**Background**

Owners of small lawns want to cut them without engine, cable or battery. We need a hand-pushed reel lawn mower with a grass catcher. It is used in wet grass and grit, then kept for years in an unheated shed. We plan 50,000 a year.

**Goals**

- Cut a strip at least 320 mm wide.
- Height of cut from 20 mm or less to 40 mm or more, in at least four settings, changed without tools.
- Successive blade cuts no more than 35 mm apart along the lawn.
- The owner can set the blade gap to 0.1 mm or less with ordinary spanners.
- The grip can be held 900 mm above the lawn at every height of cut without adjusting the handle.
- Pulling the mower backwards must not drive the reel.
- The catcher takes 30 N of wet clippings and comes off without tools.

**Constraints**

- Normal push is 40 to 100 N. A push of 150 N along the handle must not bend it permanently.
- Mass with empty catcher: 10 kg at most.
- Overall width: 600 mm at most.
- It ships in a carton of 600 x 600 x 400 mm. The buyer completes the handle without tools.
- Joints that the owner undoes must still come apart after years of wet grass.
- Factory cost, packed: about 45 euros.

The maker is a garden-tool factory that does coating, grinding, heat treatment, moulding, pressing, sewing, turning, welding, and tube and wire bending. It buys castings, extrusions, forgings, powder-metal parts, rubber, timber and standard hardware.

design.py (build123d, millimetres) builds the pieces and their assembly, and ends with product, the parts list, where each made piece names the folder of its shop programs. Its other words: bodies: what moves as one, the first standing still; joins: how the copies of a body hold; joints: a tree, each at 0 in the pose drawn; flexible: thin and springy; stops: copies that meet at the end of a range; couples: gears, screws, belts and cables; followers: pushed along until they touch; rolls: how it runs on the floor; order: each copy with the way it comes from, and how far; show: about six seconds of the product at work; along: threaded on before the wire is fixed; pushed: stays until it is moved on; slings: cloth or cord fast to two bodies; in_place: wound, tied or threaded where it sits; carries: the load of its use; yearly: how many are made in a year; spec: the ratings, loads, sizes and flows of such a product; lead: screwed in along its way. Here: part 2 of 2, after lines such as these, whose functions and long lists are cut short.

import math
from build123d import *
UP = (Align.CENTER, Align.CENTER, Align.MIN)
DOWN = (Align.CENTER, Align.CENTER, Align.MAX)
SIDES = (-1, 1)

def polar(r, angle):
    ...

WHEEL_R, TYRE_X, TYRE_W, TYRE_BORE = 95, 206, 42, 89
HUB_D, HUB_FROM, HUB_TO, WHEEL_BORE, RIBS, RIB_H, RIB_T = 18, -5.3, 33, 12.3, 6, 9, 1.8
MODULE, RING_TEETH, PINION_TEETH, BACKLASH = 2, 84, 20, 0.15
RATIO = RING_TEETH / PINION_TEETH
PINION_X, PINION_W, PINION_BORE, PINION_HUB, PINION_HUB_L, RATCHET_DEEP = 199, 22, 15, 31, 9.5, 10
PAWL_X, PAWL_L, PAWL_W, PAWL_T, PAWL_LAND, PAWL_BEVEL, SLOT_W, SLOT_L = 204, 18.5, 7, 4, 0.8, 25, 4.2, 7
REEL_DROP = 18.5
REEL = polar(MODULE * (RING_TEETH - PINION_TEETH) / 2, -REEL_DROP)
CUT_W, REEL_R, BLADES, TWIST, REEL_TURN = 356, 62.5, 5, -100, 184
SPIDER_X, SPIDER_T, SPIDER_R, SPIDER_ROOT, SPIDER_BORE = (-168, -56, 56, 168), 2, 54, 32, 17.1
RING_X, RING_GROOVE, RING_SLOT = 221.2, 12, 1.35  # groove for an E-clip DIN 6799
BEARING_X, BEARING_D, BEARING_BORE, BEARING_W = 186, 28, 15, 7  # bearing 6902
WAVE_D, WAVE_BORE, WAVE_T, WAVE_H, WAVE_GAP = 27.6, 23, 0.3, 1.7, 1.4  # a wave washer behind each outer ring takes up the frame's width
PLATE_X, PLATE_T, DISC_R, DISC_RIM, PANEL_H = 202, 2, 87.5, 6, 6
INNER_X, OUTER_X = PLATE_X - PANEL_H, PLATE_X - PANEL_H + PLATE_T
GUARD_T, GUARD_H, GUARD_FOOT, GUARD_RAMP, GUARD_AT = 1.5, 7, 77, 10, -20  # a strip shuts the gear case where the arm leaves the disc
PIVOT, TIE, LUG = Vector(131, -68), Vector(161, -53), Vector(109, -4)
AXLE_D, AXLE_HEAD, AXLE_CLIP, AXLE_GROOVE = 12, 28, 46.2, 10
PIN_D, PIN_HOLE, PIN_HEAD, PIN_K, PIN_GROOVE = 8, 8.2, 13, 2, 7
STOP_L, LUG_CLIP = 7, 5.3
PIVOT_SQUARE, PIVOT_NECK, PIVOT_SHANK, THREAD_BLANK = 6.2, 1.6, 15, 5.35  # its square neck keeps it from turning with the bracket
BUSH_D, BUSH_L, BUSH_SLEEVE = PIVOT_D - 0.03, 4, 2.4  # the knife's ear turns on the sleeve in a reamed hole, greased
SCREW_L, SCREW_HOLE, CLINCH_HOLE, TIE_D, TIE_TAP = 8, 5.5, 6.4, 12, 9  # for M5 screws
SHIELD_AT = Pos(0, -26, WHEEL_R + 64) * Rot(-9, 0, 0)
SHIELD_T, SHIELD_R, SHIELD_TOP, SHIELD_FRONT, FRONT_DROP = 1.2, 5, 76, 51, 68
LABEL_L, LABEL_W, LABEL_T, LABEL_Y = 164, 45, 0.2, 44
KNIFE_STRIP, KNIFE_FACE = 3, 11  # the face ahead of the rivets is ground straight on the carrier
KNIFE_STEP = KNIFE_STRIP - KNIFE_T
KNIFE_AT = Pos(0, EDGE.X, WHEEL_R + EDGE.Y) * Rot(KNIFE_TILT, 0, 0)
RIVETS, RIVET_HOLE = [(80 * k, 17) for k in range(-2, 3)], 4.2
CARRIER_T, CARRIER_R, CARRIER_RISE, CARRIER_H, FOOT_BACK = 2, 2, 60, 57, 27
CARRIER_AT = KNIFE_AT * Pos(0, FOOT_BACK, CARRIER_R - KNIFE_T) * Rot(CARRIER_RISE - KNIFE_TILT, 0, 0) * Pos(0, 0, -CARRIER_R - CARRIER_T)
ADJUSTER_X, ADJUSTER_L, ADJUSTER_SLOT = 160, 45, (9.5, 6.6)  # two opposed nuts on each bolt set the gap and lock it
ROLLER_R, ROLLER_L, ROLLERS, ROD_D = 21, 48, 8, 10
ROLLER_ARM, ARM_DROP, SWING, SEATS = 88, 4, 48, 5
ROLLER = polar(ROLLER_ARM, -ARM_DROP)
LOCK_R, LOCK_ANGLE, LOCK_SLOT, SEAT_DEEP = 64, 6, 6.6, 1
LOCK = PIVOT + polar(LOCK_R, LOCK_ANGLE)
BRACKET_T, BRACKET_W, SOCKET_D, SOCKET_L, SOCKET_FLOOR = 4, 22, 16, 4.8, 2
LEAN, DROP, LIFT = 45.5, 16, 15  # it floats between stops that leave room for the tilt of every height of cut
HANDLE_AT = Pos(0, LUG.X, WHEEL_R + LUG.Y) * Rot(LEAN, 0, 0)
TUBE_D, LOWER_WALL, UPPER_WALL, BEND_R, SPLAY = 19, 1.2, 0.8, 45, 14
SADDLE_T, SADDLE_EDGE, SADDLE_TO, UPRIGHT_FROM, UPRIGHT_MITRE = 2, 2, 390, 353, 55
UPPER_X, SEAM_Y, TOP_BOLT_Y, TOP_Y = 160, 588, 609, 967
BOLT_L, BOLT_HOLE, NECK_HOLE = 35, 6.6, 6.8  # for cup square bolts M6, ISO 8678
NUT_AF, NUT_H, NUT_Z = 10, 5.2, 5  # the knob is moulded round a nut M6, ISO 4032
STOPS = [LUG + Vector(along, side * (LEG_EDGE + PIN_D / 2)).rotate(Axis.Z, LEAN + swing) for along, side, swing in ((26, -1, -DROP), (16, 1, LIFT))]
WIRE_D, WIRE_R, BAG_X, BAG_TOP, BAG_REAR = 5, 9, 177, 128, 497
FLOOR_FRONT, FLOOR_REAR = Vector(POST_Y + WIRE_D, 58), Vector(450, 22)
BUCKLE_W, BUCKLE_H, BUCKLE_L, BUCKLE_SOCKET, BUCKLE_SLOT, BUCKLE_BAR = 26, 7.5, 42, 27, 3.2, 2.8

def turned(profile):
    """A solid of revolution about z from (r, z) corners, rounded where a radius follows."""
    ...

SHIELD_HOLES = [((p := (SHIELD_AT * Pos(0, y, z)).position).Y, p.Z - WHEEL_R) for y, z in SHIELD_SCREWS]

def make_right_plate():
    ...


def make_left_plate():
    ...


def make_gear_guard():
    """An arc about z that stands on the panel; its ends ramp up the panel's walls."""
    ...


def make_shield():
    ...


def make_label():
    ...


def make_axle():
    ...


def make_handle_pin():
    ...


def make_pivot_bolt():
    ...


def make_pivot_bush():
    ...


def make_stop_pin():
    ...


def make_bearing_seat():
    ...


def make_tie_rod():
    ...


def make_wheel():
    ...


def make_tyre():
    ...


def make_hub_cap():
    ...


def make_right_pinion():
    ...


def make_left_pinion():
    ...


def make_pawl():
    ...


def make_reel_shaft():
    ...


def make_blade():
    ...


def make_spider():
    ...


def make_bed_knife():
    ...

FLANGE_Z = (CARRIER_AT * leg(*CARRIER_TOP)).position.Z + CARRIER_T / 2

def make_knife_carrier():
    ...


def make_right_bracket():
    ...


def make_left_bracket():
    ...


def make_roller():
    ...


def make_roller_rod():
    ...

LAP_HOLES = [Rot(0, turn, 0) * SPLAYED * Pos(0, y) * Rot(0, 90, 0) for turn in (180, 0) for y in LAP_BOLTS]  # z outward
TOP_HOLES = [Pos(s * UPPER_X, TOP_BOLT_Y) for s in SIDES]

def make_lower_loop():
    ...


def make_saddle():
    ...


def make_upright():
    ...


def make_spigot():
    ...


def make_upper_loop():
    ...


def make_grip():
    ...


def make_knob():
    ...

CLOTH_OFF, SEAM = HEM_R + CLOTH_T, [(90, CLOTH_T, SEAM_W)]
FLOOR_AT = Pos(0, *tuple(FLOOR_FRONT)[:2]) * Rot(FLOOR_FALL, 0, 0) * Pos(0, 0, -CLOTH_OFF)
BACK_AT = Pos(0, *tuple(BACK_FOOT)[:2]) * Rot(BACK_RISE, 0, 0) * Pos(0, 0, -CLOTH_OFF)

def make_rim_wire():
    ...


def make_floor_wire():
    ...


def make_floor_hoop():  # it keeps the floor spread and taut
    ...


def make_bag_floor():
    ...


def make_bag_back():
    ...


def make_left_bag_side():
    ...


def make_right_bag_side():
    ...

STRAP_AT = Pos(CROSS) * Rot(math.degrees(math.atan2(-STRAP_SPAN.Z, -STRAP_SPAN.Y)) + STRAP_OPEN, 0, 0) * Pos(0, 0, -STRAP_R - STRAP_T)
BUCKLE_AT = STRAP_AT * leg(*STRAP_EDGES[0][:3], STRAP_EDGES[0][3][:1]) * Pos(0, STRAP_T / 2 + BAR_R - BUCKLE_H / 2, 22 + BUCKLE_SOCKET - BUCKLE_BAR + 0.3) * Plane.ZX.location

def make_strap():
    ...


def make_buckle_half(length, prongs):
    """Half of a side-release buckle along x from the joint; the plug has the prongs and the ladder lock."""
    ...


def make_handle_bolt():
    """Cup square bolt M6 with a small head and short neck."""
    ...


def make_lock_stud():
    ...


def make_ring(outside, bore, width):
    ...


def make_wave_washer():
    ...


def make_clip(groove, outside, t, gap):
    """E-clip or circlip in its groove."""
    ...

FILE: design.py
def make_nut(height=NUT_H, collar=None):
    """Hexagon nut M6, with a round collar (diameter, height) for a flange or a nylon ring."""
    with BuildPart() as nut:
        with BuildSketch():
            RegularPolygon(NUT_AF / 2, 6, major_radius=False)
        extrude(amount=height)
        if collar:
            Cylinder(collar[0] / 2, collar[1], align=UP)
        Hole(3)
    return nut.part


def make_adjuster():
    with BuildPart() as bolt:
        with BuildSketch():
            RegularPolygon(5, 6, major_radius=False)
        extrude(amount=4)
        Cylinder(3, ADJUSTER_L, align=DOWN)
    return bolt.part

def make_screw():
    with BuildPart() as screw:
        add(turned([(0, -SCREW_L), (2.5, -SCREW_L), (2.5, 0), (4.75, 0), (4.75, 0.4), (4.1, 1.4), (2, 2.75), (0, 2.75)]))
        with BuildSketch(Plane.XY.offset(0.8)):
            RegularPolygon(1.5, 6, major_radius=False)
        extrude(amount=2, mode=Mode.SUBTRACT)
    return screw.part


def make_clinch_nut():
    return turned([(2.5, -0.9), (CLINCH_HOLE / 2, -0.9), (CLINCH_HOLE / 2, 0), (4.35, 0), (4.35, 2), (2.5, 2)])


def make_rivet():
    grip = KNIFE_STRIP + CARRIER_T
    return turned([(0, 2.4), (2.2, 1.8), (3.5, 0), (2, 0), (2, -grip), (3.5, -grip), (2.2, -grip - 1.8), (0, -grip - 2.4)])


def side_view(x, at=(0, 0), turn=0):
    """A place in the side view, with z toward +x."""
    return Pos(x, 0, WHEEL_R) * Plane.YZ.location * Pos(at) * Rot(0, 0, turn)


def outward(s, x, at=(0, 0), turn=0):
    """The same on side s, with z pointing away from the mower."""
    return side_view(s * x, at, turn) * Rot(90 - 90 * s, 0, 0)


def point(at, x=0):
    return list(side_view(x, at).position)


MESH = -REEL_DROP  # a pinion tooth lies in a gap of the ring on the line of centres
WHEELS = [outward(s, TYRE_X, turn=MESH + n * 360 / RING_TEETH) for s, n in zip(SIDES, (7, 5))]
KNOB_X = OUTER_X + BRACKET_T - SEAT_DEEP
KNOBS = [HANDLE_AT * h * Pos(0, 0, TUBE_D / 2 + SADDLE_T) * Rot(0, 0, a) for h, a in zip(LAP_HOLES, (50, 20, 150, 150))]
KNOBS += [HANDLE_AT * h * Pos(0, 0, TUBE_D / 2) * Rot(0, 0, a) for h, a in zip(TOP_HOLES, (-25, -12))] + [outward(s, KNOB_X, LOCK) for s in SIDES]

if __name__ == "__main__":
    wheel, tyre, cap, blade, spider, pawl = make_wheel(), make_tyre(), make_hub_cap(), make_blade(), make_spider(), make_pawl()
    axle, seat, guard, pivot, stop, pin = make_axle(), make_bearing_seat(), make_gear_guard(), make_pivot_bolt(), make_stop_pin(), make_handle_pin()
    upright, saddle, spigot, knob, roller, bush = make_upright(), make_saddle(), make_spigot(), make_knob(), make_roller(), make_pivot_bush()
    screw, clinch, rivet, adjuster, bolt, lock_stud = make_screw(), make_clinch_nut(), make_rivet(), make_adjuster(), make_handle_bolt(), make_lock_stud()
    inner, outer, wave, wheel_washer = make_ring(19.2, BEARING_BORE, BEARING_W), make_ring(BEARING_D, 19.6, BEARING_W), make_wave_washer(), make_ring(24, 13, 2.5)
    wheel_clip, pin_clip, pinion_clip = make_clip(AXLE_GROOVE, 20, 1.2, 8.3), make_clip(PIN_GROOVE, 14, 0.9, 5.8), make_clip(RING_GROOVE, 23, 1.3, 10)
    nut, lock_nut, flange_nut, reel = make_nut(), make_nut(collar=(9, 7)), make_nut(6, (14.2, 1.1)), side_view(0, REEL, REEL_TURN)
    assembly = Compound(children=[
        side_view(-PLATE_X) * make_left_plate(),  # Left plate-1
        side_view(PLATE_X) * make_right_plate(),  # Right plate-1
        *[outward(s, INNER_X) * axle for s in SIDES],  # Axle
        *[outward(s, INNER_X, REEL) * seat for s in SIDES],  # Bearing seat
        *[outward(s, OUTER_X, turn=GUARD_AT) * guard for s in SIDES],  # Gear guard
        *[outward(s, INNER_X, p) * stop for s in SIDES for p in STOPS],  # Stop pin
        *[outward(s, OUTER_X, PIVOT) * pivot for s in SIDES],  # Pivot bolt
        *[outward(s, INNER_X, PIVOT) * Rot(180, 0, 0) * bush for s in SIDES],  # Pivot bush
        *[outward(s, INNER_X - BUSH_L, PIVOT) * Rot(180, 0, 0) * lock_nut for s in SIDES],  # Pivot nut
        SHIELD_AT * make_shield(),  # Shield-1
        SHIELD_AT * Pos(0, LABEL_Y) * make_label(),  # Label-1
        Pos(point(TIE)) * make_tie_rod(),  # Tie rod-1
        *[outward(s, PLATE_X - SHIELD_T, p) * Rot(180, 0, 0) * clinch for s in SIDES for p in SHIELD_HOLES],  # Clinch nut
        *[outward(s, x + PLATE_T, p) * screw for s in SIDES for x, p in zip((PLATE_X, PLATE_X, INNER_X), (*SHIELD_HOLES, TIE))],  # Frame screw, thread lock
        *[outward(s, BEARING_X, REEL) * outer for s in SIDES],  # Bearing 2RS outer
        *[outward(s, BEARING_X, REEL) * inner for s in SIDES],  # Bearing 2RS inner
        *[outward(s, BEARING_X + BEARING_W - (WAVE_H - WAVE_GAP) / 2, REEL) * wave for s in SIDES],  # Wave washer
        side_view(0, REEL, MESH) * make_reel_shaft(),  # Reel shaft-1
        *[reel * Pos(0, 0, x - SPIDER_T / 2) * Rot(0, 0, TWIST * x / CUT_W) * spider for x in SPIDER_X],  # Spider
        *[reel * Rot(0, 0, k * 360 / BLADES) * blade for k in range(BLADES)],  # Blade
        *[side_view(s * PAWL_X, REEL, MESH) * Pos(1.5, 0) * pawl for s in SIDES],  # Pawl
        outward(-1, PINION_X, REEL, MESH) * make_left_pinion(),  # Left pinion-1
        outward(1, PINION_X, REEL, MESH) * make_right_pinion(),  # Right pinion-1
        *[outward(s, RING_X, REEL) * pinion_clip for s in SIDES],  # Pinion clip
        *[at * wheel for at in WHEELS],  # Wheel
        *[at * tyre for at in WHEELS],  # Tyre
        *[at * cap for at in WHEELS],  # Hub cap
        *[outward(s, x) * wheel_washer for s in SIDES for x in (OUTER_X, TYRE_X + HUB_TO + 0.1)],  # Wheel washer
        *[outward(s, INNER_X + AXLE_CLIP) * wheel_clip for s in SIDES],  # Wheel clip
        KNIFE_AT * make_bed_knife(),  # Bed knife-1
        CARRIER_AT * make_knife_carrier(),  # Knife carrier-1
        *[KNIFE_AT * Pos(*p, KNIFE_STEP) * rivet for p in RIVETS],  # Rivet
        *[Pos(point(TIE, s * ADJUSTER_X)) * Rot(180, 0, 0) * Pos(0, 0, TIE_D / 2) * adjuster for s in SIDES],  # Adjuster
        *[Pos(s * ADJUSTER_X, TIE.X, FLANGE_Z - CARRIER_T / 2) * Rot(a, 0, 0) * Pos(0, 0, CARRIER_T / 2) * flange_nut for s in SIDES for a in (180, 0)],  # Adjuster nut
        side_view(-OUTER_X, PIVOT) * make_left_bracket(),  # Left bracket-1
        side_view(OUTER_X, PIVOT) * make_right_bracket(),  # Right bracket-1
        Pos(point(PIVOT + ROLLER)) * make_roller_rod(),  # Roller rod-1
        *[outward(s, OUTER_X + SOCKET_FLOOR, PIVOT + ROLLER) * screw for s in SIDES],  # Roller screw, thread lock
        *[side_view((k - (ROLLERS - 1) / 2) * ROLLER_L, PIVOT + ROLLER) * roller for k in range(ROLLERS)],  # Roller
        *[outward(s, INNER_X, LOCK) * lock_stud for s in SIDES],  # Lock stud
        *[outward(s, INNER_X, LUG) * pin for s in SIDES],  # Handle pin
        *[outward(s, INNER_X + LUG_CLIP, LUG, -90) * pin_clip for s in SIDES],  # Pin clip
        HANDLE_AT * make_lower_loop(),  # Lower loop-1
        *[HANDLE_AT * Rot(0, a, 0) * saddle for a in (180, 0)],  # Saddle
        *[HANDLE_AT * Rot(0, a, 0) * upright for a in (180, 0)],  # Upright
        *[HANDLE_AT * h * spigot for h in TOP_HOLES],  # Spigot
        HANDLE_AT * make_upper_loop(),  # Upper loop-1
        HANDLE_AT * make_grip(),  # Grip-1
        *[HANDLE_AT * h * Pos(0, 0, -TUBE_D / 2) * Rot(180, 0, 0) * bolt for h in LAP_HOLES + TOP_HOLES],  # Handle bolt
        *[at * knob for at in KNOBS],  # Knob
        *[at * Pos(0, 0, NUT_Z) * nut for at in KNOBS],  # Knob insert
        Pos() * make_rim_wire(),  # Rim wire-1
        Pos(0, FLOOR_FRONT.X, FLOOR_FRONT.Y) * Rot(0, 90, 0) * make_floor_wire(),  # Floor wire-1
        Pos() * make_floor_hoop(),  # Floor hoop-1
        FLOOR_AT * make_bag_floor(),  # Bag floor-1
        BACK_AT * make_bag_back(),  # Bag back-1
        Pos(-BAG_X - CLOTH_OFF, 0, 0) * Plane.YZ.location * make_left_bag_side(),  # Left bag side-1
        Pos(BAG_X + CLOTH_OFF, 0, 0) * Plane.YZ.location * make_right_bag_side(),  # Right bag side-1
        STRAP_AT * make_strap(),  # Strap-1
        BUCKLE_AT * Rot(0, 0, 180) * make_buckle_half(BUCKLE_SOCKET, False),  # Buckle socket-1
        BUCKLE_AT * make_buckle_half(BUCKLE_L - BUCKLE_SOCKET, True),  # Buckle plug-1
    ])


def copies(name, *numbers):
    return [f"{name}-{n}" for n in numbers]

def made(name, material, finish, **more):
    return {name: {"folder": name.lower().replace(" ", "_"), "material": material, "finish": finish, **more}}


def thread(d, pitch, start, end, male=False):
    return {"male": male, "d": d, "pitch": pitch, "from": start, "to": end}


def end_threads(half):
    return [thread(5, 0.8, [s * half, 0, 0], [s * (half - TIE_TAP), 0, 0]) for s in SIDES]


def hinge(name, at, on="frame", **more):
    return {"name": name, "type": "hinge", "on": on, "moves": name, "at": at, "axis": [1, 0, 0], **more}


def put(names, way, travel):
    return {"put": names if isinstance(names, list) else [names], "from": list(way), "travel": travel}


BLUE, BLACK, PLASTIC, MESH_CLOTH = "#0a8cf0 paint", "#1a1b24 paint", "#26262c plastic", "dark grey mesh fabric"

ZINC, FLAKE = "zinc steel", "zinc flake steel"
STAINLESS = "stainless steel 304"  # for bolts, studs and pins that sit in bare holes or bite through the coat, and must still come undone after years of wet grass
HANDS = ((1, -1, "Left"), (2, 1, "Right"))  # copy number, side, name
HANDLE_UP = Vector(0, 1, 0).rotate(Axis.X, LEAN)
CLOTHS = ["Bag floor-1", "Bag back-1", "Left bag side-1", "Right bag side-1"]
KNIFE_NUTS = [f"{side} {level} nut" for side in ("left", "right") for level in ("lower", "upper")]
BOLT_WAYS = [Plane(at).z_dir for at in KNOBS]

product = {
    "name": "Push reel lawn mower with grass catcher",
    "yearly": 50000,
    "pieces": {
        **made("Left plate", "steel DC01", BLUE), **made("Right plate", "steel DC01", BLUE), **made("Shield", "steel DC01", BLUE),
        **made("Label", "PET", "white plastic"),
        **made("Axle", "cold-heading steel C10C", BLUE), **made("Bearing seat", "cold-heading steel C10C", BLUE),
        **made("Gear guard", "steel DC01", BLUE), **made("Stop pin", "cold-heading steel C10C", BLUE),
        **made("Handle pin", STAINLESS, STAINLESS),
        **made("Pivot bolt", STAINLESS, STAINLESS, threads=[thread(6, 1, [0, 0, -PIVOT_SHANK], [0, 0, -PIVOT_NECK - 1], True)]),
        **made("Pivot bush", "sintered steel", "steel"),
        **made("Tie rod", "free-cutting steel 11SMnPb30", ZINC, threads=[
            *end_threads(INNER_X), *[thread(6, 1, [s * ADJUSTER_X, 0, TIE_D / 2], [s * ADJUSTER_X, 0, -TIE_D / 2]) for s in SIDES]]),
        **made("Reel shaft", "mild steel S235", "black paint"), **made("Spider", "mild steel S235", "black paint"), **made("Blade", "steel C45", "black paint"),
        **made("Pawl", "sintered steel", "steel"), **made("Left pinion", "sintered steel", "steel"), **made("Right pinion", "sintered steel", "steel"),
        **made("Wheel", "PP", PLASTIC), **made("Tyre", "rubber EPDM", "#2a2a30 rubber"), **made("Hub cap", "PP", PLASTIC),
        **made("Bed knife", "steel C45", BLUE), **made("Knife carrier", "mild steel S235", BLUE),
        **made("Left bracket", "PA6-GF30", PLASTIC), **made("Right bracket", "PA6-GF30", PLASTIC), **made("Roller", "PP", PLASTIC),
        **made("Roller rod", "structural steel S355", ZINC, threads=end_threads(OUTER_X)),
        **made("Lower loop", "structural steel S355", BLACK), **made("Upright", "structural steel S355", BLACK), **made("Spigot", "structural steel S355", BLACK),
        **made("Saddle", "structural steel S355", BLACK), **made("Upper loop", "structural steel S355", BLACK), **made("Grip", "foam", "black foam"), **made("Knob", "PA6-GF30", PLASTIC),
        **made("Rim wire", "mild steel S235", BLACK), **made("Floor wire", "mild steel S235", BLACK), **made("Floor hoop", "mild steel S235", BLACK),
        **made("Bag floor", "fabric", "black fabric"), **made("Bag back", "fabric", MESH_CLOTH),
        **made("Left bag side", "fabric", MESH_CLOTH), **made("Right bag side", "fabric", MESH_CLOTH), **made("Strap", "fabric", "black fabric"),
        "Bearing 2RS outer": {"bought": "BEARING 6902"}, "Bearing 2RS inner": {"bought": "BEARING 6902"},
        **{f"{name} screw, thread lock": {"bought": f"ISO7380 M5x{SCREW_L}", "finish": FLAKE} for name in ("Frame", "Roller")},
        "Pivot nut": {"bought": "ISO7040 M6"}, "Clinch nut": {"bought": "CLINCH M5"}, "Rivet": {"bought": f"RIVET 4x{KNIFE_STRIP + CARRIER_T}"},
        "Adjuster": {"bought": f"ISO4017 M6x{ADJUSTER_L}"}, "Wheel washer": {"bought": "ISO7089 M12"}, "Knob insert": {"bought": "ISO4032 M6"},
        "Adjuster nut": {"bought": "serrated flange nut M6, class 8, zinc plated, DIN 6923", "material": "steel, class 8", "finish": ZINC, "grams": 3.8, "threads": [thread(6, 1, [0, 0, 0], [0, 0, 6])]},
        "Wave washer": {"bought": "wave spring washer for a bearing of 28 mm, 27.6 x 23 x 0.3, 2.5 high when free, 40 N at 1.4", "material": "spring steel", "finish": "bright steel", "grams": 0.4, "flexible": True},
        **{f"{name} clip": {"bought": f"DIN6799 {groove}", "finish": FLAKE} for name, groove in (("Wheel", AXLE_GROOVE), ("Pin", PIN_GROOVE), ("Pinion", RING_GROOVE))},
        "Lock stud": {"bought": "STUD M6x18", "material": STAINLESS, "finish": STAINLESS},
        "Handle bolt": {"bought": "cup square bolt M6 x 35, ISO 8678, stainless A2-70", "material": STAINLESS, "finish": STAINLESS, "threads": [thread(6, 1, [0, 0, -BOLT_L], [0, 0, 18 - BOLT_L], True)]},
        **{name: {"bought": "strap buckle for 20 mm webbing, acetal, black", "material": "pom", "finish": "black plastic", "grams": 2} for name in ("Buckle socket", "Buckle plug")},
    },
    "bodies": {
        "frame": ["Left plate-1"],
        **{f"{hand.lower()} wheel": [f"Wheel-{n}", f"Tyre-{n}", f"Hub cap-{n}"] for n, s, hand in HANDS},
        **{f"{hand.lower()} pinion": [f"{hand} pinion-1"] for n, s, hand in HANDS},
        "reel": ["Reel shaft-1", *copies("Spider", 1, 2, 3, 4), *copies("Blade", 1, 2, 3, 4, 5), *copies("Pinion clip", 1, 2), *copies("Bearing 2RS inner", 1, 2)],
        **{f"{hand.lower()} pawl": [f"Pawl-{n}"] for n, s, hand in HANDS},
        "knife": ["Knife carrier-1", "Bed knife-1", *copies("Rivet", 1, 2, 3, 4, 5)],
        **{name: [f"Adjuster nut-{n}"] for n, name in enumerate(KNIFE_NUTS, 1)},
        "height": ["Left bracket-1", "Right bracket-1", "Roller rod-1", *copies("Roller screw, thread lock", 1, 2)],
        "roller": copies("Roller", *range(1, ROLLERS + 1)),  # each turns by itself
        **{f"{hand.lower()} lock": [f"Knob-{6 + n}", f"Knob insert-{6 + n}"] for n, s, hand in HANDS},
        "handle": ["Lower loop-1", "Upper loop-1", "Grip-1", "Strap-1", "Buckle socket-1", "Buckle plug-1", *copies("Saddle", 1, 2), *copies("Upright", 1, 2), *copies("Spigot", 1, 2), *[f"{name}-{n}" for name in ("Handle bolt", "Knob", "Knob insert") for n in range(1, 7)]],
        "catcher": ["Rim wire-1", "Floor wire-1", "Floor hoop-1", *CLOTHS],
    },
    "joins": [
        *[[part, f"{hand} plate-1", "weld"] for n, s, hand in HANDS for part in (f"Axle-{n}", f"Bearing seat-{n}", f"Gear guard-{n}", *copies("Stop pin", 2 * n - 1, 2 * n))],  # projection welds, drawn without their projections
        *[[f"Spider-{n}", part, "weld"] for n in range(1, 5) for part in ("Reel shaft-1", *copies("Blade", 1, 2, 3, 4, 5))],  # MIG
        *[[f"{part}-{n}", f"Upright-{n}", "weld"] for n in (1, 2) for part in ("Spigot", "Saddle")],  # TIG; the spigot by spots through the wall, so that no bead lies where the tubes butt
        *[["Floor wire-1", part, "weld"] for part in ("Rim wire-1", "Floor hoop-1")],
        *[join for n in (1, 2) for join in ([f"Bearing 2RS inner-{n}", "Reel shaft-1", "press"], [f"Hub cap-{n}", f"Wheel-{n}", "snap"])],
        *[[f"Tyre-{n}", f"Wheel-{n}", "press"] for n in (1, 2)], ["Grip-1", "Upper loop-1", "press"],  # stretched on
        *[[f"Lock stud-{n}", f"{hand} plate-1", "press"] for n, s, hand in HANDS], *[[f"Clinch nut-{n}", "Shield-1", "press"] for n in range(1, 5)],  # self-clinching
        *[[f"Knob insert-{n}", f"Knob-{n}", "overmould"] for n in range(1, 9)],
        ["Label-1", "Shield-1", "glue"],
        *[[side, part, "sew"] for side in CLOTHS[2:] for part in CLOTHS[:2]], ["Bag back-1", "Bag floor-1", "sew"], ["Strap-1", "Buckle socket-1", "sew"],
        ["Strap-1", "Lower loop-1", "tie"],  # only looped round the crossbar
        ["Strap-1", "Buckle plug-1", "tie"],  # led through the plug's ladder lock, which sets the loop's length
    ],
    "joints": [
        *[hinge(f"{hand.lower()} wheel", point((0, 0), s * TYRE_X)) for n, s, hand in HANDS],
        *[hinge(f"{hand.lower()} pinion", point(REEL, s * PAWL_X)) for n, s, hand in HANDS],
        hinge("reel", point(REEL)),
        *[hinge(f"{hand.lower()} pawl", point(REEL, s * PAWL_X), on="reel", type="slide", axis=[0, *tuple(polar(1, MESH))[:2]], range=[-3.1, 0.15]) for n, s, hand in HANDS],
        *[hinge(f"{hand.lower()} lower nut", [s * ADJUSTER_X, TIE.X, FLANGE_Z - CARRIER_T], type="screw", axis=[0, 0, -1], pitch=1, range=[0, 15 * 360]) for n, s, hand in HANDS],
        *[hinge(f"{hand.lower()} upper nut", [s * ADJUSTER_X, TIE.X, FLANGE_Z], type="screw", axis=[0, 0, 1], pitch=1, range=[0, 10 * 360], comes_out=True) for n, s, hand in HANDS],
        # The nuts open the gap to 2 mm; they close it as far again as the edges wear
        hinge("knife", point(PIVOT), range=[0, 2.2], after={name: 540 for name in KNIFE_NUTS[1::2]}, holds_by=["Adjuster nut-4", "Knife carrier-1"]),
        *[hinge(f"{hand.lower()} lock", point(LOCK, s * KNOB_X), type="screw", axis=[s, 0, 0], pitch=1, range=[0, 14 * 360], comes_out=True) for n, s, hand in HANDS],
        hinge("height", point(PIVOT), range=[-SWING, 0], after={"left lock": 540, "right lock": 540}, holds_by=["Knob-8", "Right bracket-1"], lifted=True),
        hinge("roller", point(PIVOT + ROLLER), on="height"),
        # The strap lifts the catcher along with the handle; let go, the handle sinks to its lower stops
        hinge("handle", point(LUG), range=[-DROP, LIFT], holds_by="posed", after={"catcher": 16}),
        hinge("catcher", point(TIE), range=[0, 32]),  # with the buckle open it lifts off the tie rod
    ],
    "stops": [
        *[{"joint": "handle", "at": at, "between": ["Lower loop-1", pin]} for at, pin in ((-DROP, "Stop pin-3"), (LIFT, "Stop pin-4"))],
        *[{"joint": "height", "at": at, "between": ["Right bracket-1", "Lock stud-2"]} for at in (-SWING, 0)],
    ],
    "slings": [["Strap-1", "handle", "catcher"]],
    "couples": [
        {"follows": "right pinion", "drive": "right wheel", "ratio": RATIO, "between": ["Right pinion-1", "Wheel-2"]},
        {"follows": "left pinion", "drive": "left wheel", "ratio": RATIO, "between": ["Left pinion-1", "Wheel-1"]},
    ],
    "followers": [
        {"joint": "reel", "between": ["Pawl-2", "Right pinion-1"], "pushed": True},
    ],
    "rolls": {"along": [0, -1, 0], "wheels": [["left wheel", "Tyre-1"], ["right wheel", "Tyre-2"], ["roller", *copies("Roller", *range(1, ROLLERS + 1))]]},
    "order": [
        *[{"group": f"{hand} side", "steps": [
            {"put": [f"{hand} plate-1"]},
            put([f"Axle-{n}", f"Bearing seat-{n}", *copies("Stop pin", 2 * n - 1, 2 * n)], (-s, 0, 0), 70), put(f"Gear guard-{n}", (s, 0, 0), 20),
            put(f"Lock stud-{n}", (-s, 0, 0), 30), put(f"Wave washer-{n}", (-s, 0, 0), 20)]} for n, s, hand in HANDS],
        {"group": "reel", "steps": [
            {"put": ["Reel shaft-1"]}, *[put(f"Spider-{n}", (1, 0, 0), 420) for n in range(1, 5)],
            *[{**put(f"Blade-{k + 1}", (1, 0, 0), CUT_W), "lead": CUT_W * 360 / TWIST, "at": point(REEL)} for k in range(BLADES)],
            *[put([f"Bearing 2RS outer-{n}", f"Bearing 2RS inner-{n}"], (s, 0, 0), 45) for n, s, hand in HANDS]]},
        {"group": "knife", "steps": [{"put": ["Knife carrier-1"]}, put("Bed knife-1", (0, -1, 1), 60), put(copies("Rivet", 1, 2, 3, 4, 5), Plane(KNIFE_AT).z_dir, 20)]},
        {"group": "shield", "steps": [{"put": ["Shield-1"]}, put(copies("Clinch nut", 1, 2), (1, 0, 0), 10), put(copies("Clinch nut", 3, 4), (-1, 0, 0), 10), put("Label-1", (0, 0, 1), 20)]},
        {"group": "upper handle", "steps": [{"put": ["Upper loop-1"]}, {"put": ["Grip-1"], "along": "Upper loop-1"}]},
        *[{"group": f"{hand} upright", "steps": [{"put": [f"Upright-{n}"]}, put(f"Saddle-{n}", (s, 0, 0), 20), put(f"Spigot-{n}", HANDLE_UP, 50)]} for n, s, hand in HANDS],
        *[{"group": f"knob {n}", "steps": [{"put": [f"Knob insert-{n}"]}, put(f"Knob-{n}", way, 25)]} for n, way in enumerate(BOLT_WAYS, 1)],
        {"group": "catcher", "steps": [{"put": ["Rim wire-1"]}, put("Floor wire-1", (0, 1, 0), 30), put("Floor hoop-1", (0, 1, 0), 30), *[{"put": [part], "in_place": "threaded"} for part in CLOTHS]]},  # hems are sewn round the wire
        {"group": "tie rod", "steps": [{"put": ["Tie rod-1"]}, put(copies("Adjuster", 1, 2), (0, 0, -1), 50), put(copies("Adjuster nut", 1, 3), (0, 0, 1), 25)]},
        {"group": "roller", "steps": [{"put": ["Roller rod-1"]}, *[put(f"Roller-{k + 1}", (1, 0, 0), 420) for k in range(ROLLERS)]]},
        {"put": ["@Left side"]}, put("@reel", (1, 0, 0), 60), put("@shield", (0, 0, 1), 80), put("@Right side", (1, 0, 0), 60),
        *[put(copies("Frame screw, thread lock", 3 * n - 2, 3 * n - 1), (s, 0, 0), 30) for n, s, hand in HANDS],
        put("@knife", (0, 1, 0), 150), put("@roller", (0, 1, 0), 60),
        *[step for n, s, hand in HANDS for step in (put(f"{hand} bracket-1", (s, 0, 0), 40), put(f"Pivot bolt-{n}", (s, 0, 0), 30), put(f"Pivot bush-{n}", (-s, 0, 0), 15), put(f"Pivot nut-{n}", (-s, 0, 0), 15))],
        put("@tie rod", (0, 0, -1), 80), *[put(f"Frame screw, thread lock-{3 * n}", (s, 0, 0), 30) for n, s, hand in HANDS], put(copies("Adjuster nut", 2, 4), (0, 0, 1), 20),
        *[put(f"Roller screw, thread lock-{n}", (s, 0, 0), 40) for n, s, hand in HANDS],
        *[put(f"@knob {6 + n}", (s, 0, 0), 30) for n, s, hand in HANDS],
        put("Lower loop-1", HANDLE_UP, 200), *[{"put": [f"Handle pin-{n}"], "path": [[-s * 11, 0, 0], [0, 0, 100]]} for n, s, hand in HANDS], put(copies("Pin clip", 1, 2), (0, 0, 1), 20),
        *[step for n, s, hand in HANDS for step in (
            put(f"Pawl-{n}", (0, *tuple(polar(-1, MESH))[:2]), 20), put(f"{hand} pinion-1", (s, 0, 0), 30), put(f"Pinion clip-{n}", (0, -1, 0), 20), put(f"Wheel washer-{2 * n - 1}", (s, 0, 0), 60),
            put(f"Wheel-{n}", (s, 0, 0), 60), put(f"Tyre-{n}", (s, 0, 0), 60), put(f"Wheel washer-{2 * n}", (s, 0, 0), 20), put(f"Wheel clip-{n}", (0, -1, 0), 20), put(f"Hub cap-{n}", (s, 0, 0), 30),
            put(f"@{hand} upright", (s, 0, 0), 40))],
        put("@upper handle", HANDLE_UP, 90),
        *[step for n, way in enumerate(BOLT_WAYS[:6], 1) for step in (put(f"Handle bolt-{n}", -way, 45), put(f"@knob {n}", way, 25))],
        {"put": ["@catcher"], "path": [[0, 0, 25], [0, 150, 0]]},
        put(["Buckle socket-1", "Buckle plug-1"], (0, 1, 0), 40), {"put": ["Strap-1"], "in_place": "threaded"},
    ],
    "show": [{"move": {"handle": 12, "catcher": 13}, "seconds": 1}, {"move": {"roll": 600}, "seconds": 4, "steady": True}, {"move": {"handle": 0, "catcher": 0}, "seconds": 1}],
    "carries": [{"on": ["Bag floor-1"], "newtons": 30}],
    "spec": {"size": [517, 896, 795], "grams": 8400, "use": "outdoor", "loads": [{"on": "Upper loop-1", "newtons": 150, "way": list(-HANDLE_UP), "at": list((HANDLE_AT * Pos(0, TOP_Y)).position)}]},
}
